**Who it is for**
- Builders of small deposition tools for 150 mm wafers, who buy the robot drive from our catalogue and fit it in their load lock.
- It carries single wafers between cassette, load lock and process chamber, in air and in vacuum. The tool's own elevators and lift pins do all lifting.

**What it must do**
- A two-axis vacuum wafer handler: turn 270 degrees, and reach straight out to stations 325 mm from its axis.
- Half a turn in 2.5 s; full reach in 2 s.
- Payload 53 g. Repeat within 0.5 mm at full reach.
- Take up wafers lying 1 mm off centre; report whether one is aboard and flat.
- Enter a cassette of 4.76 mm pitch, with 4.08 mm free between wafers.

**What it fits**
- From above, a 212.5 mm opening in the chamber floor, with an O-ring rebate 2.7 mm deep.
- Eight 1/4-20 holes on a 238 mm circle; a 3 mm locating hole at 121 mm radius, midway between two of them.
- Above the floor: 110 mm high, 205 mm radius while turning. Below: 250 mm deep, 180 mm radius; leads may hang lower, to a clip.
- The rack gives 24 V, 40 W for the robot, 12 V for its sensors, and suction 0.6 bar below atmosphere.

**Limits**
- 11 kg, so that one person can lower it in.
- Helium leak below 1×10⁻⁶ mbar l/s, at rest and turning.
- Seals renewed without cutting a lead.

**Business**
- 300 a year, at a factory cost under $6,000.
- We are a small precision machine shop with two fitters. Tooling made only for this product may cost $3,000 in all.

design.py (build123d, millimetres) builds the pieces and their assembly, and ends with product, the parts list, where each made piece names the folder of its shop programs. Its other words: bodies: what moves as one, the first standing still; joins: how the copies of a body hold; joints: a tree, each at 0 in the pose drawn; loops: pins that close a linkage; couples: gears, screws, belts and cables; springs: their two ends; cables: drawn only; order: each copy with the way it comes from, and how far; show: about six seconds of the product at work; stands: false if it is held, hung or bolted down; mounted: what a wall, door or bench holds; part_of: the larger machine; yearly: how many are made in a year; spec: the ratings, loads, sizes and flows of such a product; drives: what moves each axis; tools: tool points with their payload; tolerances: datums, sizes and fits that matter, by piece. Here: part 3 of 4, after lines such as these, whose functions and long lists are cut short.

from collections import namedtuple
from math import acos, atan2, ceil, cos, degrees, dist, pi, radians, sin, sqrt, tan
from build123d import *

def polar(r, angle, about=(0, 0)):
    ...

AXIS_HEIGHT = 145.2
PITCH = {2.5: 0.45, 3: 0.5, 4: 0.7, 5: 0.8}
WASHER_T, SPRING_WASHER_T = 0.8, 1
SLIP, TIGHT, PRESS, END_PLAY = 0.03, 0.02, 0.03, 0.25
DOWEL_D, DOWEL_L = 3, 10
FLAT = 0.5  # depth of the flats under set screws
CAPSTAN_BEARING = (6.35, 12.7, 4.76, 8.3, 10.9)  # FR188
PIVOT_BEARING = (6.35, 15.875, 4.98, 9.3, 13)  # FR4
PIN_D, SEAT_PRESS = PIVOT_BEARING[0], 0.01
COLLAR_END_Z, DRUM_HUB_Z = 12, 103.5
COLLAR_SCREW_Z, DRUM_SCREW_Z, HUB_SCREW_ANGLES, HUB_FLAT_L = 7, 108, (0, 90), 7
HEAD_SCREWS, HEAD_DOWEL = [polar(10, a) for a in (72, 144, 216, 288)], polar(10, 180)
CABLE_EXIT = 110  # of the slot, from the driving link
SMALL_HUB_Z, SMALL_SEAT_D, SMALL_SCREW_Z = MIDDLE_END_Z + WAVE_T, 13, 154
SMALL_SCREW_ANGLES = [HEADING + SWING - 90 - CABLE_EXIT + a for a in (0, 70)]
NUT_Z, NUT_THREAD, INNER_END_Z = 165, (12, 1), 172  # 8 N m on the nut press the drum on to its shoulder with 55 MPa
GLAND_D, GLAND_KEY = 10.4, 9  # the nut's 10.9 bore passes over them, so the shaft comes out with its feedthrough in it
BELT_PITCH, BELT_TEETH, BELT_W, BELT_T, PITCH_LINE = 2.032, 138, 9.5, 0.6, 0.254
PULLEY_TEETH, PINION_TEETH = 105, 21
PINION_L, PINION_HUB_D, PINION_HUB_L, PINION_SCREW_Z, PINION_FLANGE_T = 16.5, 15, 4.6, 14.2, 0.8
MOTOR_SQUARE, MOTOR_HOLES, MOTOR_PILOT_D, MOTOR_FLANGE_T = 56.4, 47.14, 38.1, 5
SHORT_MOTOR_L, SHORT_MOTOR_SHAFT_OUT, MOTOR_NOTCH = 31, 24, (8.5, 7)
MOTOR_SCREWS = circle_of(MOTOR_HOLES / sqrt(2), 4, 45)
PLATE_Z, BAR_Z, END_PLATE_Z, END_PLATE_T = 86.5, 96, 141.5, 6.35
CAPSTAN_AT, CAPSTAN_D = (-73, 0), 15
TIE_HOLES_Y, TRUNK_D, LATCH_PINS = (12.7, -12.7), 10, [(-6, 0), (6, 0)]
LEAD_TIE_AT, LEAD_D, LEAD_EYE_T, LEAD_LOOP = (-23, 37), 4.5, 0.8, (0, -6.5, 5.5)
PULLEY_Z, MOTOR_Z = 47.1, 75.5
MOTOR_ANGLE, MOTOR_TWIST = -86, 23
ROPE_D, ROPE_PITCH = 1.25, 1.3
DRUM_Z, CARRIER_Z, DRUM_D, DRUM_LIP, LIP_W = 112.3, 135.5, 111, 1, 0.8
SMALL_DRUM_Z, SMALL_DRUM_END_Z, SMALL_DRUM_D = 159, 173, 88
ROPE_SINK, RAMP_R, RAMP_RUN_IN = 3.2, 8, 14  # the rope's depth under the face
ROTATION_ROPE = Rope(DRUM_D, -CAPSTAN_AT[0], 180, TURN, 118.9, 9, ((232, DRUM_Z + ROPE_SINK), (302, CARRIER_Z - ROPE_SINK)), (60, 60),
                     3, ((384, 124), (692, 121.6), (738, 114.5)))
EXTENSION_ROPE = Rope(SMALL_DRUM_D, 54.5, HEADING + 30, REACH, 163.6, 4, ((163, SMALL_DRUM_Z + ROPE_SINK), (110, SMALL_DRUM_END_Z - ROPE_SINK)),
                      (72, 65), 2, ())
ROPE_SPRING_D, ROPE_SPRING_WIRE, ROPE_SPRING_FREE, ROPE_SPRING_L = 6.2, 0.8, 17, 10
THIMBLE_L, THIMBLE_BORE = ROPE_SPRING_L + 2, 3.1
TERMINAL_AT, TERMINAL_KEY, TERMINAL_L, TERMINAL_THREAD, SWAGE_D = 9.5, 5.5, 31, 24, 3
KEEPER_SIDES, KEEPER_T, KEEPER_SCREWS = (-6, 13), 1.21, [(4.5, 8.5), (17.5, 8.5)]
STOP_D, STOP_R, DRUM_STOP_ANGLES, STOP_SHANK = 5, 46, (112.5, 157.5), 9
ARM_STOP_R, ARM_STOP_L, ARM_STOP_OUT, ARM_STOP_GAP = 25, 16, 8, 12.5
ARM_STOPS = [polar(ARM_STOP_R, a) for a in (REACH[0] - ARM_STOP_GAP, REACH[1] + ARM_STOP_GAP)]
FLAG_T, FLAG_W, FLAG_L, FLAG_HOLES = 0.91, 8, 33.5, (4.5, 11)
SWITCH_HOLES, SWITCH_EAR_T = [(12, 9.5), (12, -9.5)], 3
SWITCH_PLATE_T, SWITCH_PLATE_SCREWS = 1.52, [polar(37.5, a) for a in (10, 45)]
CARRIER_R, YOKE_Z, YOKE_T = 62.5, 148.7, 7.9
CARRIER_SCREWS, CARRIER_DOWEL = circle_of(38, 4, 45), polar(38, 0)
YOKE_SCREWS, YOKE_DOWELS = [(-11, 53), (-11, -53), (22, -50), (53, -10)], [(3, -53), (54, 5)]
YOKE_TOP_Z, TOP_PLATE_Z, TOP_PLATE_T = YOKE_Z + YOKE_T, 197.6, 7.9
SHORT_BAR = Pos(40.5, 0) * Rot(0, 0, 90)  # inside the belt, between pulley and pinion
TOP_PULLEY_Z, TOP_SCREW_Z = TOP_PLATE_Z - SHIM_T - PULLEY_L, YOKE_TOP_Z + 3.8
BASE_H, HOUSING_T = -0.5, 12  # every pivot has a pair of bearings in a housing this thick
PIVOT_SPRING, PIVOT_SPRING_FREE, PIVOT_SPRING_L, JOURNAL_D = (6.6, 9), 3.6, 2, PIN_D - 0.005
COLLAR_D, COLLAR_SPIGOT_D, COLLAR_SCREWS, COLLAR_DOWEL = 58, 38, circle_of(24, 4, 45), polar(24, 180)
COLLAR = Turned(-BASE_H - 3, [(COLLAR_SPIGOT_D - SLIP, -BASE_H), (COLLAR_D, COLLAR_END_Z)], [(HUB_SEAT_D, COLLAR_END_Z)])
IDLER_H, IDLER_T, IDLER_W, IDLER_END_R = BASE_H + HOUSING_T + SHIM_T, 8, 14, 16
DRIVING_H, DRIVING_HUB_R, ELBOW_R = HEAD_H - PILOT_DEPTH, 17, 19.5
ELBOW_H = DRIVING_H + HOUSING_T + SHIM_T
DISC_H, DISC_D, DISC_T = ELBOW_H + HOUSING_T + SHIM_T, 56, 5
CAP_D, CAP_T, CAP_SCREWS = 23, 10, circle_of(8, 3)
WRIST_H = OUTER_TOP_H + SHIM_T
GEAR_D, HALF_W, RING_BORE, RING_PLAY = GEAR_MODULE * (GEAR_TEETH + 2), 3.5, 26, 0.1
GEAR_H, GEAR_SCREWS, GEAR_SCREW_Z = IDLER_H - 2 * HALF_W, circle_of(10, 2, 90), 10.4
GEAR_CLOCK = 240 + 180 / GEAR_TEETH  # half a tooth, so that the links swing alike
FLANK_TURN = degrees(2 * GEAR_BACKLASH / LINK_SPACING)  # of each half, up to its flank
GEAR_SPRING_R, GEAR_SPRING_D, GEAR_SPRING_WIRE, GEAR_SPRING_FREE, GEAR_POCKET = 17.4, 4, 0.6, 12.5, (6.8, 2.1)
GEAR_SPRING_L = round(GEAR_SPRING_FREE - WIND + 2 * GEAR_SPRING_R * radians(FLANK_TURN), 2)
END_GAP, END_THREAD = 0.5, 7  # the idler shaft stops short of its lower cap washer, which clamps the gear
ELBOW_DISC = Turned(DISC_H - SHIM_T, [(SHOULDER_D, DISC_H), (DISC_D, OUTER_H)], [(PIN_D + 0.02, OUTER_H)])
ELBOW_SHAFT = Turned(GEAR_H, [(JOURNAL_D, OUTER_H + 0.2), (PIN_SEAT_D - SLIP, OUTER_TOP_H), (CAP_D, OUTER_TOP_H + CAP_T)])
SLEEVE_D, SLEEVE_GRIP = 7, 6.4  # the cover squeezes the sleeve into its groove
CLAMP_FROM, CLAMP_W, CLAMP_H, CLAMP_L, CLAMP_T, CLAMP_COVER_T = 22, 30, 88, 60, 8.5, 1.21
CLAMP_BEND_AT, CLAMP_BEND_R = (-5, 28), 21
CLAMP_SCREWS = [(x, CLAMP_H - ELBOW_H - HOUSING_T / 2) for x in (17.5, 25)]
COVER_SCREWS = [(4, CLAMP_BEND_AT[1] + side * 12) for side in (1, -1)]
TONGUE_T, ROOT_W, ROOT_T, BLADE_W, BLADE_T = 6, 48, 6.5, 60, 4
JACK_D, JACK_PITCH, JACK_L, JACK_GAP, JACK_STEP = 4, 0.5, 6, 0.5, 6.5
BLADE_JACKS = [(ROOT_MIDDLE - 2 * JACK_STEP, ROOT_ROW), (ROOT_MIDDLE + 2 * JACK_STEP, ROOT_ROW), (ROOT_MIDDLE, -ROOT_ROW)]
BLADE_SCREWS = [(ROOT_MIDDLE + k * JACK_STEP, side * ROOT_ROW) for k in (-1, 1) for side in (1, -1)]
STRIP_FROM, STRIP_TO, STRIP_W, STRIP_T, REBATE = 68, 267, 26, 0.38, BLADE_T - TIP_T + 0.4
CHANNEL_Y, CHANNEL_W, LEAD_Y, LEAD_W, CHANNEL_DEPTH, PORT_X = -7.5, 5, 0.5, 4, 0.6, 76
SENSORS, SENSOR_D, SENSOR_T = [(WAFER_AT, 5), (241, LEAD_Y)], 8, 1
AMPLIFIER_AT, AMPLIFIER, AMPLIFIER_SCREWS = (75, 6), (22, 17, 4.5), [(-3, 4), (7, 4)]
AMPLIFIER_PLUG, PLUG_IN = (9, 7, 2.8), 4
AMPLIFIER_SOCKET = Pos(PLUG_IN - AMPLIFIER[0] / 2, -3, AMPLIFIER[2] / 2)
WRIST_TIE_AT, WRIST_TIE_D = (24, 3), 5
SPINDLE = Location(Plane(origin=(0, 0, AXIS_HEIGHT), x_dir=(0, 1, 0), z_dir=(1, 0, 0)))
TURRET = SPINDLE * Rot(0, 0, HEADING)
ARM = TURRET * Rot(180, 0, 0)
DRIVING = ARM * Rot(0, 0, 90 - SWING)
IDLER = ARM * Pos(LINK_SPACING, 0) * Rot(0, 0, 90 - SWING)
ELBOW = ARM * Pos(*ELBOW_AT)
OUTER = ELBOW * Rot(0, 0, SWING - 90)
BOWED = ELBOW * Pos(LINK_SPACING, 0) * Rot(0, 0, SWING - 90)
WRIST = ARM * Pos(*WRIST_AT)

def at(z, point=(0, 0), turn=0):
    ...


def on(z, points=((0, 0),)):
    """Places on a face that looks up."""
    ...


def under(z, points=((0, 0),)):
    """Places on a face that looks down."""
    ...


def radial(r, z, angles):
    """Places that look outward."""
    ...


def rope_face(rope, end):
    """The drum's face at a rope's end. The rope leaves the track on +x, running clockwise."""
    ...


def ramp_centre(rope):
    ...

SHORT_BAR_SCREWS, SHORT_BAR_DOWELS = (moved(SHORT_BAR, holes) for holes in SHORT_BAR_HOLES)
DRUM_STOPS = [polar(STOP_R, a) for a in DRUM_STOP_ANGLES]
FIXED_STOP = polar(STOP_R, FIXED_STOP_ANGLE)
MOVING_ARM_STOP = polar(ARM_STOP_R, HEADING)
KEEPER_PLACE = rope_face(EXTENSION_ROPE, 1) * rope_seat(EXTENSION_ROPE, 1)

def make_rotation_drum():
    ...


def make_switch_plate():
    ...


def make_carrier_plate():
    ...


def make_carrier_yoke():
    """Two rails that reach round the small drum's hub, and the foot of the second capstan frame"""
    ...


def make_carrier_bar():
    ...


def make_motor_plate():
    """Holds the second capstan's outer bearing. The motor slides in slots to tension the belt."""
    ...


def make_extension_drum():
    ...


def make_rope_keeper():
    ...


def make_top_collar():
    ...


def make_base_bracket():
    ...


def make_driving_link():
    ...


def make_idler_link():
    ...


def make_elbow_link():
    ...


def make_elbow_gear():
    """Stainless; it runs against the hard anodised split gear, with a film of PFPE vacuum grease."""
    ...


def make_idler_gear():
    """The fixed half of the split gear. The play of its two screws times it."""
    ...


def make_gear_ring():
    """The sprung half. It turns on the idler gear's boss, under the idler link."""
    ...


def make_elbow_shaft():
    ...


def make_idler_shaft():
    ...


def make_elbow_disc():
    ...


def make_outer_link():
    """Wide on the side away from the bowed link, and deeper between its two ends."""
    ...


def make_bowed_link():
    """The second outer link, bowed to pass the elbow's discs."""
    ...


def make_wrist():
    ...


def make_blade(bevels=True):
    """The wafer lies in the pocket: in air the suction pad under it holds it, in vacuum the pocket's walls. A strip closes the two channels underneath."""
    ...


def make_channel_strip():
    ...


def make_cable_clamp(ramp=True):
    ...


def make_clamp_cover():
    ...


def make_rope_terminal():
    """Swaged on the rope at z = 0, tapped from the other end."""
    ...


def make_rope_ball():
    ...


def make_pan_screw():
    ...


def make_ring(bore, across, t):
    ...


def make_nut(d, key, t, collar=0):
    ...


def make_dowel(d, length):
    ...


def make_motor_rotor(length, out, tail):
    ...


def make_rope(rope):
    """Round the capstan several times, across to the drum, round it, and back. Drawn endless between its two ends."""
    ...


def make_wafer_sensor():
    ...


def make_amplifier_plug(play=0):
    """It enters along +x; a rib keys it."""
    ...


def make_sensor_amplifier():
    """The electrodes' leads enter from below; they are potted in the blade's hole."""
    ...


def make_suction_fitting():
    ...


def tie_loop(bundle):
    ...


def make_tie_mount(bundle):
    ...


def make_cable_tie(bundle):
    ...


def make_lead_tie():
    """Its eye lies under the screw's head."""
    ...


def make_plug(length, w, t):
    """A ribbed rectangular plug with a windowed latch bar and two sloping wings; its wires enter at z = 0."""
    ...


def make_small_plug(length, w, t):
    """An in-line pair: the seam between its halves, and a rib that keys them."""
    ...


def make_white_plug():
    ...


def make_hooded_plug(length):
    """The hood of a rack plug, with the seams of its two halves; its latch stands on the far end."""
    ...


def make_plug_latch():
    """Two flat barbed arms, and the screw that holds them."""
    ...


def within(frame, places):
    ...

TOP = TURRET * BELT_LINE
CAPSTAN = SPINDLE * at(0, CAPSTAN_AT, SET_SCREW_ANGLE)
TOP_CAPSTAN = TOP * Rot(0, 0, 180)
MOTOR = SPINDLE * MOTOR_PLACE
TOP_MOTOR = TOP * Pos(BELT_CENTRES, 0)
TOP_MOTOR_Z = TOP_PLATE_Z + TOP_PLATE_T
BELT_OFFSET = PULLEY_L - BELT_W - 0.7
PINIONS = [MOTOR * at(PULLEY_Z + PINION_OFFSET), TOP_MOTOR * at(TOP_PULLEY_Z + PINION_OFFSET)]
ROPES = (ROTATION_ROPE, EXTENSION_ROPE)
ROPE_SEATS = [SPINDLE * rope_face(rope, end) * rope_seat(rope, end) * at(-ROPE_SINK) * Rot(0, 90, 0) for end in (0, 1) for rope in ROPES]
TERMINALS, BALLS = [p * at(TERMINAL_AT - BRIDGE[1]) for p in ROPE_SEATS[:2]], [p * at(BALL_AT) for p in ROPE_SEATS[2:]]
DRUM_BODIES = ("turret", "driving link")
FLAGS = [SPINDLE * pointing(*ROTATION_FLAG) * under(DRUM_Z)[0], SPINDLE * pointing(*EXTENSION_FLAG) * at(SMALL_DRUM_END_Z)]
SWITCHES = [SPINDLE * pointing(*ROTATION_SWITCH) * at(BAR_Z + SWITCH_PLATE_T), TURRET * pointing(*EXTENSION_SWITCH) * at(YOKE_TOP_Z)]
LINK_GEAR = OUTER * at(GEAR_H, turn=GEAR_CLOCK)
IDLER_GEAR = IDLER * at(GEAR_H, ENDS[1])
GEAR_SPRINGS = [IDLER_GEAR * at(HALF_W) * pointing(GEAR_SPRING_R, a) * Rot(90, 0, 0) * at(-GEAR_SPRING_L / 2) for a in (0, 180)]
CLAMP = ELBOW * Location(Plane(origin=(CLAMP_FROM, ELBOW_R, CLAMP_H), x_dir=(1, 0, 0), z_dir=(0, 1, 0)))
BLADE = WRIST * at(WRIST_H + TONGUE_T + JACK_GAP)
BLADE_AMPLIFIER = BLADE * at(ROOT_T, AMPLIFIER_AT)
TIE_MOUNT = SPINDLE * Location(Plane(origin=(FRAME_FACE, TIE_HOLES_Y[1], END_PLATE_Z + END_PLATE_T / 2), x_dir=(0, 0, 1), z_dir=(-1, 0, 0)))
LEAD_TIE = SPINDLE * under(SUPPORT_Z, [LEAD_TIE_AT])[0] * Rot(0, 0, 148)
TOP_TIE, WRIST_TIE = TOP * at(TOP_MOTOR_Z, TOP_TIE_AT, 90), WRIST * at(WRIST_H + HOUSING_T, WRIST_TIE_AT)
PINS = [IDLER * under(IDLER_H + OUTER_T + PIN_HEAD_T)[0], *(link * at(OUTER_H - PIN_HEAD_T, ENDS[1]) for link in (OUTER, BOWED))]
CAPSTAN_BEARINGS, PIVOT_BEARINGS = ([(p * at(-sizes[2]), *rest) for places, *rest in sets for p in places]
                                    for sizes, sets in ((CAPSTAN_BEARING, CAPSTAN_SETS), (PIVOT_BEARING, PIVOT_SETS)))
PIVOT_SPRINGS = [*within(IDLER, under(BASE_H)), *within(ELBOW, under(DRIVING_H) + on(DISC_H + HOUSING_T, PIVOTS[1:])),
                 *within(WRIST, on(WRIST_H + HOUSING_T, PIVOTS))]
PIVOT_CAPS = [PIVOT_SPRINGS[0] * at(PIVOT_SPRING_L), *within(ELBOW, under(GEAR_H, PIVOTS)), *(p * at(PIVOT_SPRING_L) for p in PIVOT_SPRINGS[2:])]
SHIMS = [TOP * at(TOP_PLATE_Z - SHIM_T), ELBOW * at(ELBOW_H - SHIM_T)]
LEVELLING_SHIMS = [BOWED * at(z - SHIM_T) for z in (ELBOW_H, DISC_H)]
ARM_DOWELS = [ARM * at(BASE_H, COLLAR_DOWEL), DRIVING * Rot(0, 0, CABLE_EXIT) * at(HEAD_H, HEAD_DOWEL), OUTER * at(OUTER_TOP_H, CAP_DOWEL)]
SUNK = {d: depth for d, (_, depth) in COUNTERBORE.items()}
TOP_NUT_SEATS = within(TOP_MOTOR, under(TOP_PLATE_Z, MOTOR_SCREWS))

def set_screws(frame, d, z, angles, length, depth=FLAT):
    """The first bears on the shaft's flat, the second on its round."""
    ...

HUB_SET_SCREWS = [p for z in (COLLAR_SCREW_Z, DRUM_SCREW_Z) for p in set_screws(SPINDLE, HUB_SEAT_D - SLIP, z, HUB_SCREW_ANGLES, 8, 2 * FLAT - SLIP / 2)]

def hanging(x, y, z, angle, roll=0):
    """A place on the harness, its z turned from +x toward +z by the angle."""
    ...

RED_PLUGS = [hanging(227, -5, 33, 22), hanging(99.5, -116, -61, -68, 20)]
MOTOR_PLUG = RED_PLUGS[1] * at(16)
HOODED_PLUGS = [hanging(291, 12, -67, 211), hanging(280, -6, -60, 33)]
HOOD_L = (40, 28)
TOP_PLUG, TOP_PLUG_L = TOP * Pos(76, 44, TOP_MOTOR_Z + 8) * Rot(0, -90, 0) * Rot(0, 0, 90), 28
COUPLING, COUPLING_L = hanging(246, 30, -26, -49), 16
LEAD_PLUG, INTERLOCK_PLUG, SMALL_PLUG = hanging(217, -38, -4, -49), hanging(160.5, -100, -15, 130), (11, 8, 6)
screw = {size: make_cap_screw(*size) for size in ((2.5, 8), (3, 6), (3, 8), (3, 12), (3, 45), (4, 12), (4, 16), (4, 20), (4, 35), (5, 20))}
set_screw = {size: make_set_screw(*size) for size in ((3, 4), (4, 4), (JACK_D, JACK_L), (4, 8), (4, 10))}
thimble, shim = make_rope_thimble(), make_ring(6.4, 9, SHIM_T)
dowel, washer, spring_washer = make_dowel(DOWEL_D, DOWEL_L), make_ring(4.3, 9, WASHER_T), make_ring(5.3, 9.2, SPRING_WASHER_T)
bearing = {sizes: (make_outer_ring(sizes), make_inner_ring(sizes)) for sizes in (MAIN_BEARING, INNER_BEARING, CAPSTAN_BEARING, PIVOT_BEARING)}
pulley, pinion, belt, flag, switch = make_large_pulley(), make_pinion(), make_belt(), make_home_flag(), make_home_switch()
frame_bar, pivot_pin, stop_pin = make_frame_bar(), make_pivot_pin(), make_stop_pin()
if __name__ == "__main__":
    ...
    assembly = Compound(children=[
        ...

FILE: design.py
        TOP_MOTOR * at(TOP_MOTOR_Z) * make_motor_rotor(SHORT_MOTOR_L, SHORT_MOTOR_SHAFT_OUT, -1.5),  # Extension motor rotor-1
        *[TOP_MOTOR * p * screw[4, 20] for p in on(TOP_MOTOR_Z + MOTOR_FLANGE_T, MOTOR_SCREWS)],  # Motor bolt
        *[p * at(WASHER_T) * make_nut(4, 7, 3.2, 1.8) for p in TOP_NUT_SEATS],  # Motor nut
        *[p * pinion for p in PINIONS],  # Pinion
        *[q * set_screw[3, 4] for p in PINIONS for q in set_screws(p, PIN_D, PINION_SCREW_Z, HUB_SCREW_ANGLES, 4)],  # Pinion set screw
        *[p * belt for p in (SPINDLE * at(PULLEY_Z + BELT_OFFSET, CAPSTAN_AT, MOTOR_ANGLE), TOP * at(TOP_PULLEY_Z + BELT_OFFSET))],  # Toothed belt
        SPINDLE * at(DRUM_HUB_Z) * make_rotation_drum(),  # Rotation drum-1
        SPINDLE * at(SMALL_HUB_Z) * make_extension_drum(),  # Extension drum-1
        *[p * set_screw[4, 8] for p in HUB_SET_SCREWS],  # Hub set screw
        *[p * set_screw[4, 8] for p in set_screws(SPINDLE, SMALL_SEAT_D - SLIP, SMALL_SCREW_Z, SMALL_SCREW_ANGLES, 8, FLAT - SLIP / 2)],  # Drum set screw
        SPINDLE * at(NUT_Z) * make_nut(NUT_THREAD[0], 18, 6),  # Shaft nut-1
        SPINDLE * at(ROTATION_ROPE.coil_z, turn=ROTATION_ROPE.angle) * make_rope(ROTATION_ROPE),  # Rotation rope-1
        SPINDLE * at(EXTENSION_ROPE.coil_z, turn=EXTENSION_ROPE.angle) * make_rope(EXTENSION_ROPE),  # Extension rope-1
        *[p * make_rope_ball() for p in BALLS],  # Rope ball
        *[p * make_rope_terminal() for p in TERMINALS],  # Rope terminal
        *[p * thimble for p in ROPE_SEATS],  # Rope thimble
        *[p * make_ring(ROPE_SPRING_D - 2 * ROPE_SPRING_WIRE, ROPE_SPRING_D, ROPE_SPRING_L) for p in ROPE_SEATS],  # Rope spring
        *[p * at(THIMBLE_L) * screw[3, 45] for p in ROPE_SEATS[:2]],  # Rope screw
        SPINDLE * KEEPER_PLACE * make_rope_keeper(),  # Rope keeper-1
        *[SPINDLE * KEEPER_PLACE * p * screw[3, 8] for p in on(KEEPER_T, KEEPER_SCREWS)],  # Keeper screw
        *[SPINDLE * p * stop_pin for p in on(BAR_Z - STOP_SHANK, [FIXED_STOP]) + under(DRUM_Z + STOP_SHANK, DRUM_STOPS)],  # Stop pin
        *[p * make_dowel(STOP_D, ARM_STOP_L) for p in within(TURRET, under(YOKE_Z + ARM_STOP_OUT, ARM_STOPS)) + within(SPINDLE, on(SMALL_DRUM_Z - ARM_STOP_OUT, [MOVING_ARM_STOP]))],  # Stop dowel
        *[p * flag for p in FLAGS],  # Home flag
        *[p * Pos(x, 0, FLAG_T) * screw[3, 8] for p in FLAGS for x in FLAG_HOLES],  # Flag screw
        SPINDLE * at(BAR_Z) * make_switch_plate(),  # Switch plate-1
        *[SPINDLE * p * screw[3, 8] for p in on(BAR_Z + SWITCH_PLATE_T, SWITCH_PLATE_SCREWS)],  # Switch plate screw
        *[p * switch for p in SWITCHES],  # Home switch
        *[p * q * screw[3, 8] for p in SWITCHES for q in on(SWITCH_EAR_T, SWITCH_HOLES)],  # Switch screw
        *[SWITCHES[0] * p * make_nut(3, 5.5, 2.4) for p in under(-SWITCH_PLATE_T, SWITCH_HOLES)],  # Switch nut
        TURRET * at(CARRIER_Z) * make_carrier_plate(),  # Carrier plate-1
        *[TURRET * p * screw[4, 16] for p in on(YOKE_Z - SUNK[4], CARRIER_SCREWS)],  # Carrier screw
        *[TURRET * p * dowel for p in on(CARRIER_Z - DOWEL_L / 2, [CARRIER_DOWEL]) + on(YOKE_Z - DOWEL_L / 2, YOKE_DOWELS)],  # Carrier dowel
        TURRET * at(YOKE_Z) * make_carrier_yoke(),  # Carrier yoke-1
        *[TURRET * p * screw[4, 12] for p in on(YOKE_TOP_Z - SUNK[4], YOKE_SCREWS)],  # Yoke screw
        TOP * at(YOKE_TOP_Z) * SHORT_BAR * make_carrier_bar(),  # Carrier bar-1
        *[TOP * p * dowel for z in (YOKE_TOP_Z, TOP_PLATE_Z) for p in on(z - DOWEL_L / 2, SHORT_BAR_DOWELS)],  # Bar dowel
        *[TOP * p * screw[4, 12] for p in under(YOKE_Z + SUNK[4], SHORT_BAR_SCREWS) + on(TOP_MOTOR_Z - SUNK[4], SHORT_BAR_SCREWS)],  # Bar screw
        TOP * at(TOP_PLATE_Z) * make_motor_plate(),  # Motor plate-1
        *[p * bearing[CAPSTAN_BEARING][0] for p, *_ in CAPSTAN_BEARINGS],  # Capstan bearing outer ring
        *[p * bearing[CAPSTAN_BEARING][1] for p, *_ in CAPSTAN_BEARINGS],  # Capstan bearing inner ring
        *[p * bearing[PIVOT_BEARING][0] for p, *_ in PIVOT_BEARINGS],  # Pivot bearing outer ring
        *[p * bearing[PIVOT_BEARING][1] for p, *_ in PIVOT_BEARINGS],  # Pivot bearing inner ring
        *[p * shim for p in SHIMS],  # Shim
        *[p * shim for p in LEVELLING_SHIMS],  # Levelling shim
        *[p * make_ring(*PIVOT_SPRING, PIVOT_SPRING_L) for p in PIVOT_SPRINGS],  # Pivot wave spring
        *[p * at(-DOWEL_L / 2) * dowel for p in ARM_DOWELS],  # Arm dowel
        SPINDLE * at(COLLAR.start) * make_top_collar(),  # Top collar-1
        ARM * at(BASE_H) * make_base_bracket(),  # Base bracket-1
        *[ARM * p * screw[4, 16] for p in on(BASE_H + HOUSING_T - SUNK[4], COLLAR_SCREWS)],  # Collar screw
        DRIVING * at(DRIVING_H) * make_driving_link(),  # Driving link-1
        *[DRIVING * Rot(0, 0, CABLE_EXIT) * p * screw[3, 12] for p in on(DRIVING_H + HOUSING_T - SUNK[3], HEAD_SCREWS)],  # Link screw
        IDLER * at(IDLER_H) * make_idler_link(),  # Idler link-1
        ELBOW * at(ELBOW_H) * make_elbow_link(),  # Elbow link-1
        LINK_GEAR * make_elbow_gear(),  # Elbow gear-1
        IDLER_GEAR * at(0, turn=-FLANK_TURN) * make_idler_gear(),  # Idler gear-1
        IDLER_GEAR * at(HALF_W, turn=FLANK_TURN) * make_gear_ring(),  # Gear ring-1
        *[p * make_ring(GEAR_SPRING_D - 2 * GEAR_SPRING_WIRE, GEAR_SPRING_D, GEAR_SPRING_L) for p in GEAR_SPRINGS],  # Gear spring
        *[p * set_screw[4, 4] for p in set_screws(LINK_GEAR, PIN_D, GEAR_SCREW_Z, HUB_SCREW_ANGLES, 4)],  # Gear set screw
        *[IDLER_GEAR * p * screw[3, 12] for p in under(0, GEAR_SCREWS)],  # Gear screw
        OUTER * at(ELBOW_SHAFT.start, turn=GEAR_CLOCK) * make_elbow_shaft(),  # Elbow shaft-1
        IDLER_GEAR * at(END_GAP) * make_idler_shaft(),  # Idler shaft-1
        OUTER * at(ELBOW_DISC.start) * make_elbow_disc(),  # Elbow disc-1
        OUTER * at(DISC_H) * make_outer_link(),  # Outer link-1
        *[OUTER * p * screw[3, 12] for p in under(DISC_H + SUNK[3], CAP_SCREWS)],  # Disc screw
        BOWED * at(DISC_H) * make_bowed_link(),  # Bowed link-1
        *[p * pivot_pin for p in PINS],  # Pivot pin
        *[p * make_ring(3.2, 9, WASHER_T) for p in PIVOT_CAPS],  # Pivot cap washer
        *[p * at(WASHER_T) * screw[3, 6] for p in PIVOT_CAPS],  # Pivot screw
        WRIST * at(WRIST_H) * make_wrist(),  # Wrist-1
        BLADE * make_blade(),  # Blade-1
        BLADE * at(REBATE - STRIP_T) * make_channel_strip(),  # Channel strip-1
        *[BLADE * p * make_wafer_sensor() for p in on(REBATE, SENSORS)],  # Wafer sensor
        BLADE_AMPLIFIER * make_sensor_amplifier(),  # Sensor amplifier-1
        *[BLADE_AMPLIFIER * p * screw[2.5, 8] for p in on(AMPLIFIER[2], AMPLIFIER_SCREWS)],  # Amplifier screw
        BLADE_AMPLIFIER * AMPLIFIER_SOCKET * make_amplifier_plug(),  # Amplifier plug-1
        BLADE * at(ROOT_T, (PORT_X, CHANNEL_Y)) * make_suction_fitting(),  # Suction fitting-1
        *[BLADE * p * screw[3, 12] for p in on(ROOT_T, BLADE_SCREWS)],  # Blade screw
        *[BLADE * p * set_screw[JACK_D, JACK_L] for p in on(JACK_L - JACK_GAP, BLADE_JACKS)],  # Blade jack screw
        CLAMP * make_cable_clamp(),  # Cable clamp-1
        *[CLAMP * p * screw[3, 12] for p in on(CLAMP_T - SUNK[3], CLAMP_SCREWS)],  # Cable clamp screw
        CLAMP * at(CLAMP_T) * make_clamp_cover(),  # Clamp cover-1
        *[CLAMP * p * screw[2.5, 8] for p in on(CLAMP_T + CLAMP_COVER_T, COVER_SCREWS)],  # Cover screw
        *[p * make_tie_mount(TRUNK_D) for p in (TIE_MOUNT, TOP_TIE)],  # Tie mount
        WRIST_TIE * make_tie_mount(WRIST_TIE_D),  # Wrist tie mount-1
        *[p * at(2) * make_pan_screw() for p in (TIE_MOUNT, TOP_TIE, WRIST_TIE)],  # Tie mount screw
        TOP_PLUG * make_plug(TOP_PLUG_L, 16, 12),  # Extension motor plug-1
        COUPLING * make_ring(3.2, 8, COUPLING_L),  # Suction coupling-1
        LEAD_PLUG * make_small_plug(*SMALL_PLUG),  # Blade lead plug-1
        INTERLOCK_PLUG * make_small_plug(*SMALL_PLUG),  # Interlock plug-1
        RED_PLUGS[0] * make_plug(29, 20, 15),  # Sensor plug-1
        RED_PLUGS[1] * make_plug(16, 18, 13),  # Motor socket-1
        MOTOR_PLUG * make_plug(19, 16, 12),  # Motor plug-1
        Pos(105, -102, AXIS_HEIGHT - 40.5) * Rot(90, 0, 0) * Rot(0, 0, 148) * make_white_plug(),  # Switch plug-1
        HOODED_PLUGS[0] * make_hooded_plug(HOOD_L[0]),  # Motor interface plug-1
        HOODED_PLUGS[1] * make_hooded_plug(HOOD_L[1]),  # Sensor interface plug-1
        hanging(116, -99.3, -26.6, 22, 330) * make_cable_tie(TRUNK_D),  # Trunk tie-1

        LEAD_TIE * make_lead_tie(),  # Lead tie-1
        LEAD_TIE * at(LEAD_EYE_T) * make_pan_screw(),  # Lead tie screw-1
        *[p * at(z) * make_plug_latch() for p, z in zip(HOODED_PLUGS, HOOD_L)],  # Plug latch
    ])


# ---- The product
def copies(name, *which):
    """copies("Pin", 3): the first three; copies("Pin", 2, 4): the second to the fourth."""
    first, last = which if len(which) == 2 else (1, which[0])
    return [f"{name}-{k}" for k in range(first, last + 1)]


def rings(name, *numbers):
    return [f"{name} {ring} ring-{k}" for k in numbers for ring in ("outer", "inner")]


def rope_fittings(k):
    return [f"Rope {name}-{k}" for name in ("ball", "terminal", "screw")] + [f"Rope {name}-{n}" for name in ("thimble", "spring") for n in (k, k + 2)]


def spot(place, *point):
    return [round(v, 2) for v in (place * Pos(*point)).position]


def outward(place):
    return [round(v, 4) for v in Plane(place).z_dir]


def put(names, way=None, travel=40):
    step = {"put": [names] if isinstance(names, str) else names}
    return {**step, "from": way, "travel": travel} if way else step


def built(name, steps, way, travel):
    return [{"group": name, "steps": steps}, put("@" + name, way, travel)]


def sideways(name, frame, angles, first=1):
    return [put(f"{name}-{first + k}", outward(frame * radial(0, 0, [a])[0]), 14) for k, a in enumerate(angles)]


def pivot_pair(k):
    return [put(rings("Pivot bearing", 2 * k - 1), AIR, 10), put(rings("Pivot bearing", 2 * k), VACUUM, 10)]


def sprung_thimble(k):
    return [put(f"Rope thimble-{k}"), put(f"Rope spring-{k}", outward(ROPE_SEATS[k - 1] * Rot(180, 0, 0)), THIMBLE_L)]


def tensioner(k):
    """Fitted on the bench with its spring free. Once the rope is wound, the screw is drawn up until both thimbles seat, and then
    2.5 turns more on the rotation drum, 1 on the extension drum; so again after the run-in."""
    return [put(f"Rope terminal-{k}", VACUUM, 10), *built(f"screw end {k}", sprung_thimble(k), VACUUM, 10),
            put(f"Rope screw-{k}", outward(ROPE_SEATS[k - 1]), 70)]


def ball_end(k):
    """Spring and thimble go on the rope before its ball is swaged; the three are pushed into their pocket by a finger."""
    return built(f"ball end {k}", [*sprung_thimble(k + 2), put(f"Rope ball-{k}", outward(BALLS[k - 1]), 6)], AIR, 10)


def spring(copy, body, place, length):
    return {"copy": copy, "from": [body, spot(place, 0, 0, 0)], "to": [body, spot(place, 0, 0, length)]}


def hinge(name, on_body, moves, place, limits=None):
    joint = {"name": name, "type": "hinge", "on": on_body, "moves": moves, "at": spot(place, 0, 0, 0), "axis": AIR}
    return {**joint, "range": list(limits)} if limits else joint


def cable(d, finish, *points):
    """Through (body, point) or (body, point, direction); left out, the direction is that between its neighbours."""
    places = [Vector(*p[1]) for p in points]
    through = []
    for k, p in enumerate(points):
        legs = [(b - a).normalized() for a, b in zip(places[max(k - 1, 0):k + 1], places[max(k - 1, 0) + 1:k + 2])]
        way = Vector(*p[2]) if len(p) > 2 else sum(legs, Vector())
        through.append([p[0], [round(v, 2) for v in p[1]], [round(v, 3) for v in way.normalized()]])
    return {"d": d, "finish": finish, "through": through}


def run(body, *points):
    """Points measured from the main axis."""
    return [(body, (x, y, z + AXIS_HEIGHT)) for x, y, z in points]


def hank(*turns):
    """Turns of the spare harness, each rolled about the hank's length and drawn in a little: (roll, size)."""
    shape = [(-10, 20), (24, 23), (43, 16), (56, -2), (51, -19), (32, -27), (-12, -18), (-44, -8), (-58, -2), (-63, 8), (-55, 17), (-40, 19)]
    return [("frame", spot(HANK * Rot(0, 0, roll), across, 0, along * size)) for roll, size in turns for along, across in shape]


def on_piece(body, place, *points):
    return [(body, spot(place, *p)) for p in points]


def pigtail(r):
    return on_piece("wrist", BLADE, *((*polar(r, 170 + 45 * k, PIGTAIL_AT), 15 - 0.55 * k) for k in range(10)))


def through_tie(body, mount, bundle, aside, up, way=1):
    return [(body, spot(mount * tie_loop(bundle), way * x, aside, up), outward(mount * Rot(0, way * 90, 0))) for x in (-4, 4)]


def made(material, finish):
    return lambda *names: {n: {"folder": n.lower().replace(" ", "_"), "material": material, "finish": finish} for n in names}


def bought(what, *names, **words):
    return {n: {"bought": what, **(STEEL if what.startswith("ISO") else {}), **words} for n in names}


def thread(male, d, start, end, pitch=None):
    return {"male": male, "d": d, "pitch": pitch or PITCH[d], "from": start, "to": end}


AIR, VACUUM = [1, 0, 0], [-1, 0, 0]
ALUMINIUM, SHEET = "aluminium 6061-T6", "aluminium 5052-H32"
STAINLESS, HARD_STAINLESS, SHAFT_STEEL = "stainless steel 303", "stainless steel 420", "hardened shaft steel"
HANK = hanging(235, -10, -24, -49)
BRAID, YELLOW, ROPE_FINISH = "black rubber", "#c9a23a plastic", "#9a7a35 plastic"
STEEL = {"material": "stainless steel", "finish": "stainless steel"}
ROTATION_MOTOR = "hybrid stepper motor NEMA 23, round, double shaft, 1.8 deg, 0.6 N m, 24 V 1.2 A"
EXTENSION_MOTOR = "hybrid stepper motor NEMA 23, flat, 1.8 deg, 0.4 N m, 24 V 1.2 A"
ARM_BEARING = "flanged ball bearing FR4-2Z stainless, 6.35 x 15.875 x 4.98, PFPE vacuum grease"

pieces = {
    **made(ALUMINIUM, "polished aluminium")("Base flange"),
    **made(ALUMINIUM, "aluminium")(
        "Bearing spacer", "Bearing retainer", "Support plate", "Frame bar", "End plate", "Motor bracket", "Large pulley", "Rotation drum",
        "Extension drum", "Carrier plate", "Carrier yoke", "Carrier bar", "Motor plate",
        "Top collar", "Base bracket", "Driving link", "Idler link", "Elbow link", "Elbow disc", "Outer link", "Bowed link", "Wrist", "Cable clamp"),
    **made(ALUMINIUM, "dark grey anodised aluminium")("Blade", "Idler gear", "Gear ring"),
    **made(STAINLESS, "stainless steel")("Outer shaft", "Rotation capstan", "Extension capstan", "Elbow gear", "Rope thimble"),
    **made(HARD_STAINLESS, "stainless steel")("Middle shaft", "Inner shaft", "Stop pin", "Elbow shaft", "Idler shaft", "Pivot pin"),
    **made(SHAFT_STEEL, "steel")("Rotation capstan shaft", "Extension capstan shaft"),
    **made(SHEET, "aluminium")("Channel strip", "Clamp cover", "Home flag", "Rope keeper"),
    **made(SHEET, "black anodised aluminium")("Switch plate"),
    **bought("ISO4762 M2.5x8", "Cover screw"),
    **bought("ISO4762 M2.5x8 vented", "Amplifier screw"),
    **bought("ISO4762 M3x6 vented, with vacuum thread lock", "Pivot screw"),
    **bought("ISO4762 M3x8 with thread lock", "Retainer screw", "Flag screw", "Switch plate screw", "Switch screw", "Keeper screw"),
    **bought("ISO4762 M3x12 vented, with vacuum thread lock", "Link screw", "Gear screw", "Disc screw", "Blade screw", "Cable clamp screw"),
    **bought("ISO4762 M3x45 fully threaded, with a locking patch", "Rope screw"),
    **bought("ISO4762 M4x12 with thread lock", "Frame screw", "Motor screw", "Yoke screw", "Bar screw"),
    **bought("ISO4762 M4x16 vented, with vacuum thread lock", "Collar screw"),
    **bought("ISO4762 M4x16", "Carrier screw"),
    **bought("ISO4017 M4x16", "Bracket screw"),
    **bought("ISO4762 M4x20", "Motor bolt"),
    **bought("ISO4762 M4x35", "Clamp screw"),
    **bought("ISO4762 M5x20", "Boss screw"),
    **bought("ISO7045 M3x8", "Tie mount screw", "Lead tie screw"),
    **bought("ISO4026 M3x4 with thread lock", "Capstan set screw", "Pinion set screw"),
    **bought("ISO4026 M4x4 with vacuum thread lock", "Gear set screw"),
    **bought("ISO4026 M4x8 with vacuum thread lock", "Hub set screw", "Drum set screw"),
    **bought("ISO4026 M4x10 with thread lock", "Pulley set screw"),
    **bought(f"set screw DIN 913, M{JACK_D} fine of pitch {JACK_PITCH}, {JACK_L} long, flat point, with vacuum thread lock", "Blade jack screw", **STEEL,
             threads=[thread(True, JACK_D, [0, 0, 0], [0, 0, -JACK_L], JACK_PITCH)]),
    **bought("ISO4032 M3", "Switch nut"),
    **bought("ISO10511 M4", "Motor nut"),
    **bought("ISO4035 M12x1 with thread lock", "Shaft nut"),
    **bought("ISO7089 M4", "Washer"),
    **bought("ISO7089 M5", "Boss washer"),
    **bought("spring lock washer DIN 127 M5", "Boss spring washer", **STEEL),
    **bought("spring lock washer DIN 127 M4", "Bracket spring washer", **STEEL),
    **bought("large washer DIN 9021 M3", "Pivot cap washer", **STEEL),
    **bought("shim washer 6.4 x 9 x 1", "Shim", **STEEL),
    **bought("laminated shim washer 6.4 x 9 x 1.4, peeled to size in layers of 0.025", "Levelling shim", **STEEL),
    **bought("ISO2338 3x10", "Chamber dowel", "Frame dowel", "Carrier dowel", "Bar dowel"),
    **bought("ISO2338 3x10 with an air flat", "Arm dowel"),
    **bought("ISO2338 5x16", "Stop dowel"),
    **bought("wave spring washer 42 x 46.5, 2.5 high when free, 150 N at 1", "Main wave spring", material="stainless spring steel 301", finish="stainless steel"),
    **bought("wave spring washer 17.2 x 20.5, 1.8 high when free, 60 N at 1", "Inner wave spring", material="stainless spring steel 301", finish="stainless steel"),
    **bought(f"wave spring washer {PIVOT_SPRING[0]} x {PIVOT_SPRING[1]}, 4 turns, flat ends, {PIVOT_SPRING_FREE} high when free, 55 N at {PIVOT_SPRING_L}",
             "Pivot wave spring", material="stainless spring steel 301", finish="stainless steel", grams=0.3),
    **bought(f"compression spring, wire {ROPE_SPRING_WIRE}, outside {ROPE_SPRING_D}, free length {ROPE_SPRING_FREE}, 6.5 active coils, ground ends, 4 N/mm",
             "Rope spring", material="spring steel", finish="steel", grams=0.6),
    **bought(f"compression spring, wire {GEAR_SPRING_WIRE}, outside {GEAR_SPRING_D}, free length {GEAR_SPRING_FREE}, 7 active coils, ground ends, 4.1 N/mm",
             "Gear spring", material="stainless spring steel 301", finish="stainless steel", grams=0.2),
    **bought("O-ring AS568-267, translucent fluoroelastomer", "Chamber O-ring", material="rubber FKM", finish="clear"),
    **bought("ORING 51.5x2.5", "Spigot O-ring", material="rubber FKM"),
    **bought("ORING 35.5x2.5 in PFPE vacuum grease", "Middle shaft seal", material="rubber FKM"),
    **bought("ORING 17.5x2 in PFPE vacuum grease", "Inner shaft seal", material="rubber FKM"),
    **bought("ball bearing 6807-2Z stainless, 35 x 47 x 7", "Main bearing outer ring", "Main bearing inner ring", **STEEL, grams=14),
    **bought("ball bearing 6803-2Z stainless, 17 x 26 x 5, PFPE vacuum grease", "Inner bearing outer ring", "Inner bearing inner ring", **STEEL, grams=4),
    **bought("flanged ball bearing FR188-2Z stainless, 6.35 x 12.7 x 4.76", "Capstan bearing outer ring", "Capstan bearing inner ring", **STEEL, grams=1.2),
    **bought(ARM_BEARING, "Pivot bearing outer ring", **STEEL, grams=3.4),
    **bought(ARM_BEARING, "Pivot bearing inner ring", **STEEL, grams=1.3),
    **bought(ROTATION_MOTOR, "Rotation motor", material="steel", finish="black paint", grams=440),
    **bought(ROTATION_MOTOR, "Rotation motor rotor", material="steel", finish="steel", grams=180),
    **bought(ROTATION_MOTOR, "Rotation motor grommet", material="PA6", finish="#5a2420 plastic"),
    **bought(EXTENSION_MOTOR, "Extension motor", material="steel", finish="grey paint", grams=280),
    **bought(EXTENSION_MOTOR, "Extension motor rotor", material="steel", finish="steel", grams=90),
    **bought(f"timing pulley MXL, {PINION_TEETH} teeth, flanged, D bore 6.35", "Pinion", material=ALUMINIUM, finish="aluminium", grams=4,
             threads=[thread(False, 3, *([*polar(r, a), PINION_SCREW_Z] for r in (PINION_HUB_D / 2, PIN_D / 2))) for a in HUB_SCREW_ANGLES]),
    **bought(f"toothed belt MXL, {BELT_PITCH} mm pitch, {BELT_TEETH} teeth, {BELT_W} wide, corded polyurethane", "Toothed belt", material="TPU",
             finish="clear", grams=4),
    **bought(f"steel wire rope 7 x 49, 1 mm, nylon coated to {ROPE_D}, pre-stretched, breaks at 680 N", "Rotation rope", "Extension rope",
             material="nylon-coated steel wire", finish=ROPE_FINISH, grams=5),
    **bought("swage ball for 1 mm wire rope", "Rope ball", **STEEL),
    **bought("swage terminal for 1 mm wire rope, hexagon, tapped M3", "Rope terminal", **STEEL,
             threads=[thread(False, 3, [0, 0, TERMINAL_L], [0, 0, TERMINAL_L - TERMINAL_THREAD])]),
    **bought("slotted optical home switch, 5 mm slot, 5 to 24 V, with a plug-in lead", "Home switch", material="PBT-GF30", finish="black plastic", grams=3),
    **bought("capacitive sensor electrode, 8 mm, with a coaxial lead", "Wafer sensor", material="ceramic", finish="white plastic", grams=0.2),
    **bought("capacitive sensor amplifier, 2 channels, 12 V 30 mA, switched outputs, sealed for vacuum", "Sensor amplifier", **STEEL, grams=5),
    **bought("keyed plug, 4 way, 1 A, PEEK, with crimp contacts", "Amplifier plug", material="PEEK", finish="#c8b898 plastic", grams=0.4),
    **bought(f"potted vacuum feedthrough with a cable gland, {GLAND_D} across, one tube and four wires", "Feedthrough", **STEEL, grams=9),
    **bought("barbed elbow fitting M5, with thread seal", "Suction fitting", **STEEL, grams=3, threads=[thread(True, 5, [0, 0, 0], [0, 0, -3.5])]),
    **bought("cable tie with screw-down head", "Tie mount", material="PA6", finish="black plastic", grams=0.5),
    **bought("cable tie with screw-down head, small", "Wrist tie mount", material="PA6", finish="white plastic", grams=0.4),
    **bought("push-in tube union, 3.2 mm", "Suction coupling", **STEEL, grams=4),
    **bought("cable tie 2.5 wide", "Trunk tie", material="PA6", finish="black plastic", grams=0.3),
    **bought("cable tie 2.5 wide, with an eye", "Lead tie", material="PA6", finish="black plastic", grams=0.2),
    **bought("rectangular plug, 6 way, 5 A", "Sensor plug", material="PA6", finish="#8a3626 plastic", grams=6),
    **bought("mated connector pair, 6 way, 5 A", "Motor socket", material="PA6", finish="#8a3626 plastic", grams=6),
    **bought("mated connector pair, 6 way, 5 A", "Motor plug", material="PA6", finish="black plastic", grams=5),
    **bought("mated connector pair, keyed, 6 way, 5 A", "Extension motor plug", material="PA6", finish="white plastic", grams=8),
    **bought("mated connector pair, keyed, 4 way, 2 A", "Blade lead plug", material="PA6", finish="dark grey plastic", grams=1),
    **bought("connector, keyed, 2 way, 2 A", "Interlock plug", material="PA6", finish="white plastic", grams=1),
    **bought("connector, 3 way, 2 A", "Switch plug", material="PA6", finish="white plastic", grams=2),
    **bought("hooded plug with spring latches, 14 way, 5 A", "Motor interface plug", material="ABS", finish="black plastic", grams=22),
    **bought("hooded plug with spring latches, 14 way, 5 A", "Sensor interface plug", material="ABS", finish="dark grey plastic", grams=12),
    **bought("hooded plug with spring latches, 14 way, 5 A", "Plug latch", material="brass", finish="brass", grams=3),
}

bodies = {
    "frame": ["Base flange-1"],
    "turret": ["Middle shaft-1", *copies("Main bearing inner ring", 2), *copies("Inner bearing outer ring", 2), *copies("Inner shaft seal", 2),
               "Rotation drum-1", *copies("Hub set screw", 4), *rope_fittings(1),
               *copies("Stop pin", 2, 3), *copies("Stop dowel", 2), "Home flag-1", *copies("Flag screw", 2), "Home switch-2",
               *copies("Switch screw", 3, 4), "Carrier plate-1",
               *copies("Carrier screw", 4), *copies("Carrier dowel", 3), "Carrier yoke-1", *copies("Yoke screw", 4), "Carrier bar-1",
               *copies("Bar dowel", 4), *copies("Bar screw", 4),
               "Motor plate-1", "Extension motor-1", *copies("Motor bolt", 4), *copies("Motor nut", 4), *copies("Washer", 7, 10), "Toothed belt-2",
               "Extension rope-1", "Tie mount-2", "Tie mount screw-2", "Extension motor plug-1", "Top collar-1", "Arm dowel-1", "Base bracket-1",
               *copies("Collar screw", 4)],
    "driving link": ["Inner shaft-1", *copies("Inner bearing inner ring", 2), "Feedthrough-1", "Inner wave spring-1", "Extension drum-1",
                     *copies("Drum set screw", 2), "Shaft nut-1", *rope_fittings(2), "Rope keeper-1", *copies("Keeper screw", 2),
                     "Stop dowel-3", "Home flag-2", *copies("Flag screw", 3, 4), "Arm dowel-2", "Driving link-1", *copies("Link screw", 4)],
    "outer link": ["Outer link-1", "Elbow shaft-1", "Arm dowel-3", "Elbow disc-1", *copies("Disc screw", 3), "Elbow gear-1", *copies("Gear set screw", 2),
                   "Shim-2", "Pivot pin-2", "Pivot cap washer-2", "Pivot screw-2", "Pivot cap washer-5", "Pivot screw-5"],
    "elbow link": ["Elbow link-1", "Cable clamp-1", *copies("Cable clamp screw", 2), "Clamp cover-1", *copies("Cover screw", 2)],
    "idler link": ["Idler link-1", "Idler shaft-1", "Idler gear-1", "Gear ring-1", *copies("Gear spring", 2), *copies("Gear screw", 2),
                   *copies("Levelling shim", 2), "Pivot pin-1", "Pivot cap washer-1", "Pivot screw-1", *copies("Pivot cap washer", 3, 4),
                   *copies("Pivot screw", 3, 4)],
    "bowed link": ["Bowed link-1", "Pivot pin-3", "Pivot cap washer-6", "Pivot screw-6"],
    "wrist": ["Wrist-1", "Blade-1", "Channel strip-1", *copies("Wafer sensor", 2), "Sensor amplifier-1", *copies("Amplifier screw", 2), "Amplifier plug-1",
              "Suction fitting-1", *copies("Blade screw", 4), *copies("Blade jack screw", 3), "Wrist tie mount-1", "Tie mount screw-3"],
    "rotation capstan": ["Rotation capstan shaft-1", "Rotation capstan-1", *copies("Capstan set screw", 2), "Large pulley-1", "Pulley set screw-1"],
    "extension capstan": ["Extension capstan shaft-1", "Extension capstan-1", *copies("Capstan set screw", 3, 4), "Large pulley-2", "Pulley set screw-2",
                          "Shim-1"],
    "rotation rotor": ["Rotation motor rotor-1", "Pinion-1", *copies("Pinion set screw", 2)],
    "extension rotor": ["Extension motor rotor-1", "Pinion-2", *copies("Pinion set screw", 3, 4)],
}
joins = [
    ["Chamber dowel-1", "Base flange-1", "press"], ["Stop pin-1", "Support plate-1", "press"],
    *([p, "Rotation drum-1", "press"] for p in copies("Stop pin", 2, 3)),
    *([p, "Carrier plate-1", "press"] for p in copies("Stop dowel", 2) + copies("Carrier dowel", 3)), ["Stop dowel-3", "Extension drum-1", "press"],
    *([f"Frame dowel-{k + 1}", f"Frame bar-{k % 2 + 1}", "press"] for k in range(4)),
    *([p, "Carrier bar-1", "press"] for p in copies("Bar dowel", 4)),
    *([p, piece, "press"] for p, piece in zip(copies("Arm dowel", 3), ("Top collar-1", "Inner shaft-1", "Outer link-1"))),
    *([f"Main bearing inner ring-{k}", "Middle shaft-1", "press"] for k in (1, 2)),
    *([f"Inner bearing outer ring-{k}", "Middle shaft-1", "press"] for k in (1, 2)),
    *([f"Pivot pin-{k + 1}", link, "press"] for k, link in enumerate(("Idler link-1", "Outer link-1", "Bowed link-1"))),
    ["Support plate-1", "Outer shaft-1", "clamp"], ["Feedthrough-1", "Inner shaft-1", "glue"], ["Channel strip-1", "Blade-1", "glue"],
    *([s, "Blade-1", "glue"] for s in copies("Wafer sensor", 2)),
    ["Chamber O-ring-1", "Base flange-1", "press"],  # its own stretch holds it on the step
    ["Plug latch-1", "Motor interface plug-1", "press"], ["Plug latch-2", "Sensor interface plug-1", "press"],  # captive in their hoods as sold
]
# The outer rings are a light press, but for the one that floats in the yoke. The capstans' ground shafts are drawn at their rings' size
for name, bearings in (("Capstan bearing", CAPSTAN_BEARINGS), ("Pivot bearing", PIVOT_BEARINGS)):
    for number, (_, housing, housing_body, shaft, shaft_body) in enumerate(bearings, 1):
        outer_ring, inner_ring = rings(name, number)
        bodies[housing_body].append(outer_ring)
        bodies[shaft_body].append(inner_ring)
        joins += [[outer_ring, housing, "press"]] * (housing != "Carrier yoke-1") + [[inner_ring, shaft, "press"]] * ("capstan" in shaft_body)
for number, shaft_body in enumerate(("idler link", "outer link", "idler link", "outer link", "bowed link"), 1):
    bodies[shaft_body].append(f"Pivot wave spring-{number}")

order = [
    put("Base flange-1"), put("Chamber dowel-1", AIR, 10), put("Chamber O-ring-1", AIR, 30),
    *built("housing", [put("Outer shaft-1"), put("Spigot O-ring-1", VACUUM, 14), put("Middle shaft seal-2", VACUUM, 16),
                       put("Middle shaft seal-1", VACUUM, 8)], AIR, 25),
    put(copies("Boss washer", 6), AIR, 8), put(copies("Boss spring washer", 6), AIR, 8), put(copies("Boss screw", 6), AIR, 24),
    *built("middle shaft", [put("Middle shaft-1"), put("Inner shaft seal-2", VACUUM, 24), put("Inner shaft seal-1", VACUUM, 16),
                            put(rings("Main bearing", 1), VACUUM, 50), put("Bearing spacer-1", AIR, 110),
                            put(rings("Main bearing", 2), AIR, 65),
                            put(rings("Inner bearing", 1), VACUUM, 8), put(rings("Inner bearing", 2), AIR, 8)], AIR, 105),
    put("Main wave spring-1", AIR, 60), put("Bearing retainer-1", AIR, 60), put(copies("Retainer screw", 4), AIR, 12),
    *built("collar", [put("Top collar-1"), put("Arm dowel-1", VACUUM, 8)], VACUUM, 22), *sideways("Hub set screw", SPINDLE, HUB_SCREW_ANGLES),
    *built("inner shaft", [put("Inner shaft-1"), put("Arm dowel-2", VACUUM, 8), put("Feedthrough-1", AIR, 15)], VACUUM, 195),
    *built("rotation drive", [
        put("Support plate-1"), put("Lead tie-1", VACUUM, 10), put("Lead tie screw-1", VACUUM, 12),
        put(rings("Capstan bearing", 1), AIR, 8), put("Stop pin-1", AIR, 12), put("Switch plate-1", AIR, 20),
        put(copies("Switch plate screw", 2), AIR, 12),
        put("Home switch-1", AIR, 10), put(copies("Switch screw", 2), AIR, 12), put(copies("Switch nut", 2), VACUUM, 6),
        *(step for k in (1, 2) for step in built(f"frame bar {k}",
                                                 [put(f"Frame bar-{k}"), put(f"Frame dowel-{k}", VACUUM, 8), put(f"Frame dowel-{k + 2}", AIR, 8)], AIR, 10)),
        put(copies("Frame screw", 2), VACUUM, 18),
        *built("rotation capstan", [put("Rotation capstan shaft-1"), put("Rotation capstan-1", AIR, 55),
                                    *sideways("Capstan set screw", CAPSTAN, (0, 0))], AIR, 55),
        *built("end plate", [put("End plate-1"), put(rings("Capstan bearing", 2), VACUUM, 8)], AIR, 10), put(copies("Frame screw", 3, 4), AIR, 18),
        *built("rotation motor", [
            put(["Rotation motor-1", "Rotation motor rotor-1", "Rotation motor grommet-1"]), put("Pinion-1", VACUUM, 22), *sideways("Pinion set screw", MOTOR, HUB_SCREW_ANGLES),
            put("Motor bracket-1", VACUUM, 35),
            put(copies("Washer", 3, 6), AIR, 8), put(copies("Motor screw", 4), AIR, 14)], VACUUM, 60),
        put(copies("Washer", 2), VACUUM, 6), put(copies("Bracket spring washer", 2), VACUUM, 6), put(copies("Bracket screw", 2), VACUUM, 20),
        put("Large pulley-1", VACUUM, 25), *sideways("Pulley set screw", CAPSTAN, [0]),
        # Each belt is endless and is slipped over its pinion's flange; its screws are tightened once it is taut
        {"put": ["Toothed belt-1"], "in_place": "wound"}], AIR, 130),
    put("Clamp screw-1", [0, -1, 0], 45),
    *built("rotation drum", [put("Rotation drum-1"), put(copies("Stop pin", 2, 3), VACUUM, 12), put("Home flag-1", VACUUM, 6),
                             put(copies("Flag screw", 2), VACUUM, 12), *tensioner(1)], AIR, 85),
    *sideways("Hub set screw", SPINDLE, HUB_SCREW_ANGLES, 3), {"put": ["Rotation rope-1"], "in_place": "wound"}, *ball_end(1),
    *built("carrier", [put("Carrier plate-1"), put("Carrier dowel-1", VACUUM, 8),
                       put(copies("Carrier dowel", 2, 3) + copies("Stop dowel", 2), AIR, 12)], AIR, 45), put(copies("Carrier screw", 4), AIR, 22),
    *built("yoke", [
        put("Carrier yoke-1"),
        *built("carrier bar", [put("Carrier bar-1"), put(copies("Bar dowel", 2), VACUUM, 8), put(copies("Bar dowel", 3, 4), AIR, 8)], AIR, 10),
        put(copies("Bar screw", 2), VACUUM, 18)], AIR, 30),
    put(copies("Yoke screw", 4), AIR, 18), put("Inner wave spring-1", AIR, 42),
    *built("extension drum", [put("Extension drum-1"), put("Stop dowel-3", VACUUM, 12), put("Home flag-2", AIR, 6),
                              put(copies("Flag screw", 3, 4), AIR, 12), *tensioner(2)], AIR, 42),
    put("Shaft nut-1", AIR, 22), *sideways("Drum set screw", SPINDLE, SMALL_SCREW_ANGLES), put("Home switch-2", AIR, 25),
    put(copies("Switch screw", 3, 4), AIR, 12),
    # Both bearings are pressed on the bench, by their inner rings, with the shaft's end on the anvil; the set then slides into the yoke.
    # As it goes down, the second belt is laid round pulley and bar and the rope's turns are slipped over the capstan
    *built("extension capstan", [
        put("Extension capstan shaft-1"), put(rings("Capstan bearing", 3), VACUUM, 8),
        put("Extension capstan-1", AIR, 50), *sideways("Capstan set screw", TOP_CAPSTAN, HUB_SCREW_ANGLES, 3),
        put("Large pulley-2", AIR, 32), *sideways("Pulley set screw", TOP_CAPSTAN, [0], 2), put("Shim-1", AIR, 10),
        *built("motor plate", [put("Motor plate-1"), put(rings("Capstan bearing", 4), VACUUM, 8)], AIR, 10)], AIR, 55),
    put(copies("Bar screw", 3, 4), AIR, 18),
    {"put": ["Extension rope-1"], "in_place": "wound"}, *ball_end(2), put("Rope keeper-1", AIR, 8), put(copies("Keeper screw", 2), AIR, 12),
    *built("extension motor", [put(["Extension motor-1", "Extension motor rotor-1"]), put("Pinion-2", VACUUM, 24),
                               *sideways("Pinion set screw", TOP_MOTOR, HUB_SCREW_ANGLES, 3)], AIR, 30),
    {"put": ["Toothed belt-2"], "in_place": "wound"}, put(copies("Motor bolt", 4), AIR, 50),
    *({"put": copies(name, first + k, first + k + 1), "path": [[-10, 0, 0], [round(60 * v, 2) for v in outward(TOP * Rot(side, 0, 0))]]}
      for name, first in (("Washer", 7), ("Motor nut", 1)) for k, side in ((0, -90), (2, 90))),
    put("Tie mount-2", AIR, 8), put("Tie mount screw-2", AIR, 10), put("Extension motor plug-1", AIR, 10),
    *built("idler", [
        put("Idler link-1"), put("Pivot pin-1", VACUUM, 26),
        *built("split gear", [put("Idler gear-1"), put(copies("Gear spring", 2), VACUUM, 8), put("Gear ring-1", VACUUM, 15)], AIR, 12),
        put(copies("Gear screw", 2), AIR, 15), put("Idler shaft-1", VACUUM, 18), put("Pivot cap washer-3", AIR, 5), put("Pivot screw-3", AIR, 10),
        *built("base bracket", [put("Base bracket-1"), *pivot_pair(1)], AIR, 18),
        put("Pivot wave spring-1", AIR, 5), put("Pivot cap washer-1", AIR, 5), put("Pivot screw-1", AIR, 10)], VACUUM, 35),
    put(copies("Collar screw", 4), VACUUM, 20), put("Levelling shim-1", VACUUM, 30),
    *built("elbow", [
        put("Elbow shaft-1"), *built("outer link", [put("Outer link-1"), put("Arm dowel-3", VACUUM, 8), put("Pivot pin-2", AIR, 24)], AIR, 58),
        put("Elbow disc-1", AIR, 50), put(copies("Disc screw", 3), AIR, 15),
        *built("elbow link", [put("Elbow link-1"), *pivot_pair(3), *pivot_pair(4)], AIR, 44), put("Shim-2", AIR, 32),
        *built("driving link", [put("Driving link-1"), *pivot_pair(2)], AIR, 32), put("Pivot wave spring-2", AIR, 18),
        put("Elbow gear-1", AIR, 18), put("Pivot cap washer-2", AIR, 5), put("Pivot screw-2", AIR, 10),
        *sideways("Gear set screw", LINK_GEAR, HUB_SCREW_ANGLES)], VACUUM, 58),
    put(copies("Link screw", 4), VACUUM, 16),
    put("Levelling shim-2", VACUUM, 18), *built("bowed link", [put("Bowed link-1"), *pivot_pair(5), put("Pivot pin-3", AIR, 24)], VACUUM, 18),
    put("Pivot wave spring-3", VACUUM, 5), put("Pivot cap washer-4", VACUUM, 5), put("Pivot screw-4", VACUUM, 10),
    *built("wrist", [put("Wrist-1"), *pivot_pair(6), *pivot_pair(7)], VACUUM, 17), put(copies("Pivot wave spring", 4, 5), VACUUM, 5),
    put(copies("Pivot cap washer", 5, 6), VACUUM, 5), put(copies("Pivot screw", 5, 6), VACUUM, 10),
    *built("blade", [put("Blade-1"), put(copies("Wafer sensor", 2), AIR, 6), put("Channel strip-1", AIR, 5), put("Suction fitting-1", VACUUM, 8),
                     put("Sensor amplifier-1", VACUUM, 8), put(copies("Amplifier screw", 2), VACUUM, 10),
                     put(copies("Blade jack screw", 3), VACUUM, 10)], VACUUM, 10),
    put(copies("Blade screw", 4), VACUUM, 15), put("Amplifier plug-1", outward(BLADE * Rot(0, -90, 0)), 6),
    put("Wrist tie mount-1", VACUUM, 8), put("Tie mount screw-3", VACUUM, 10),
    put("Cable clamp-1", outward(CLAMP), 10), put(copies("Cable clamp screw", 2), outward(CLAMP), 18), put("Clamp cover-1", outward(CLAMP), 6),
    put(copies("Cover screw", 2), outward(CLAMP), 10),
    put("Tie mount-1", [0, -1, 0], 8), put("Tie mount screw-1", [0, -1, 0], 10),
    *(put(parts, [0, -1, 0], 40) for parts in ("Sensor plug-1", ["Motor socket-1", "Motor plug-1"], "Switch plug-1", "Blade lead plug-1", "Interlock plug-1",
                                               ["Motor interface plug-1", "Plug latch-1"], ["Sensor interface plug-1", "Plug latch-2"])),
    put("Suction coupling-1", AIR, 10), {"put": ["Trunk tie-1"], "in_place": "tied"},
]

# Supply: the stepper drivers, their fuses and the computer stand in the tool's rack, where the stop button cuts the drivers' rail.
#   24 V, 1.2 A a phase at most: rotation motor (driver 1) and extension motor (driver 2), each through its mated plugs, from the motor
#   interface plug. The drivers are set to 0.7 and 0.85 A, so that a jammed motor drops out of step at its axis's peak torque.
#   12 V, 0.2 A: both home switches (inputs 1, 2), the amplifier of the blade's two electrodes (inputs 3, 4; supply and outputs in one
#   four-core lead through the feedthrough and the blade lead plug), the load lock's three optical sensors (sensor plug) and the slit valve's
#   switch (input 5, interlock plug), from the sensor interface plug.
#   Suction: from the tool's valve and pump through the coupling and the tube in the inner shaft to the pad in the blade's pocket.
# The harness lies coiled as it is shipped, in the way of the turning extension drive, which sweeps a radius of 154 from 185 to 237 below the flange.
# The tool holds it once it is unrolled. The fixed trunks turn back toward the flange, through a tie at the end plate's spare hole, in a bend that
# ends 175 below it; the leads of what turns hang down the axis to the tool's clip, a metre long, twisting 0.3 degrees a mm at most
CLAMP_BEND = on_piece("elbow link", CLAMP, *((*polar(CLAMP_BEND_R, a, CLAMP_BEND_AT), CLAMP_T - SLEEVE_GRIP / 2) for a in (76, 40, 0, -40, -76)))
SLEEVE_END, GROOVE_Z = (-81, -16, -85), REBATE + CHANNEL_DEPTH / 2
PIGTAIL_AT, PIGTAIL_R = (8, 22), 13  # a spare turn over the wrist, which pays out at full reach
WIRES = ("red plastic", "blue plastic", "yellow plastic", "green plastic")
cables = [
    # Vacuum side: the sleeve with tube and leads, then the tube and the leads alone
    cable(SLEEVE_D, YELLOW, *run("driving link", (INNER_END_Z - 12, 0, 0), (20, 0, 0), (-5, 0, 0), (-20, -6, 2), (-26, -22, 8), (-25, -45, 8),
                                 (-25, -62, -10), (-26, -66, -38)),
          *run("elbow link", (-27, -60, -68), (-28, -42, -99), (-32, -16, -122)), *CLAMP_BEND,
          *run("elbow link", (-81, -7, -120), (-82, -15, -103), SLEEVE_END)),
    cable(2.6, "clear", *run("elbow link", SLEEVE_END, (-81, -13, -70)), *pigtail(PIGTAIL_R),
          *through_tie("wrist", WRIST_TIE, WRIST_TIE_D, -1.1, 0),
          *on_piece("wrist", BLADE, (45, CHANNEL_Y, ROOT_T + 4.5), (PORT_X - 9, CHANNEL_Y, ROOT_T + 4.5))),
    cable(2, "white plastic", *run("elbow link", (-79, -17, -85), (-79, -15, -70)), *pigtail(PIGTAIL_R - 2.4),
          *through_tie("wrist", WRIST_TIE, WRIST_TIE_D, 1.3, 0), *on_piece("wrist", BLADE, (38, 0.5, 11), (47, 4.6, 10.2)),
          *on_piece("wrist", BLADE_AMPLIFIER * AMPLIFIER_SOCKET, (-AMPLIFIER_PLUG[0] - 5, 0, 0), (-AMPLIFIER_PLUG[0], 0, 0))),
    *(cable(0.5, "white plastic", *on_piece("wrist", BLADE, (PORT_X - 1, y, ROOT_T), (PORT_X - 0.8, y, 4.5), (PORT_X + 1.5, y, GROOVE_Z + 0.1),
                                            (PORT_X + 4, y, GROOVE_Z), (PORT_X + 8, y, GROOVE_Z), (end[0] - 12, y, GROOVE_Z), (*end, GROOVE_Z)))
      for y, end in ((LEAD_Y + 1, (SENSORS[0][0] - 2, LEAD_Y + 1)), (LEAD_Y - 1, (SENSORS[1][0] - 3.5, LEAD_Y - 1)))),
    # The ropes' ends, round the drums' ramps
    *(cable(ROPE_D, ROPE_FINISH,
            *on_piece(body, SPINDLE * rope_face(rope, end),
                      *((*polar(RAMP_R + ROPE_D / 2, -k * rope.bends[end] / 4, ramp_centre(rope)), -ROPE_SINK) for k in range(5))),
            *on_piece(body, fitting, (0, 0, -5), (0, 0, 0 if end else 3)))
      for body, rope, *fittings in zip(DRUM_BODIES, ROPES, TERMINALS, BALLS) for end, fitting in enumerate(fittings)),
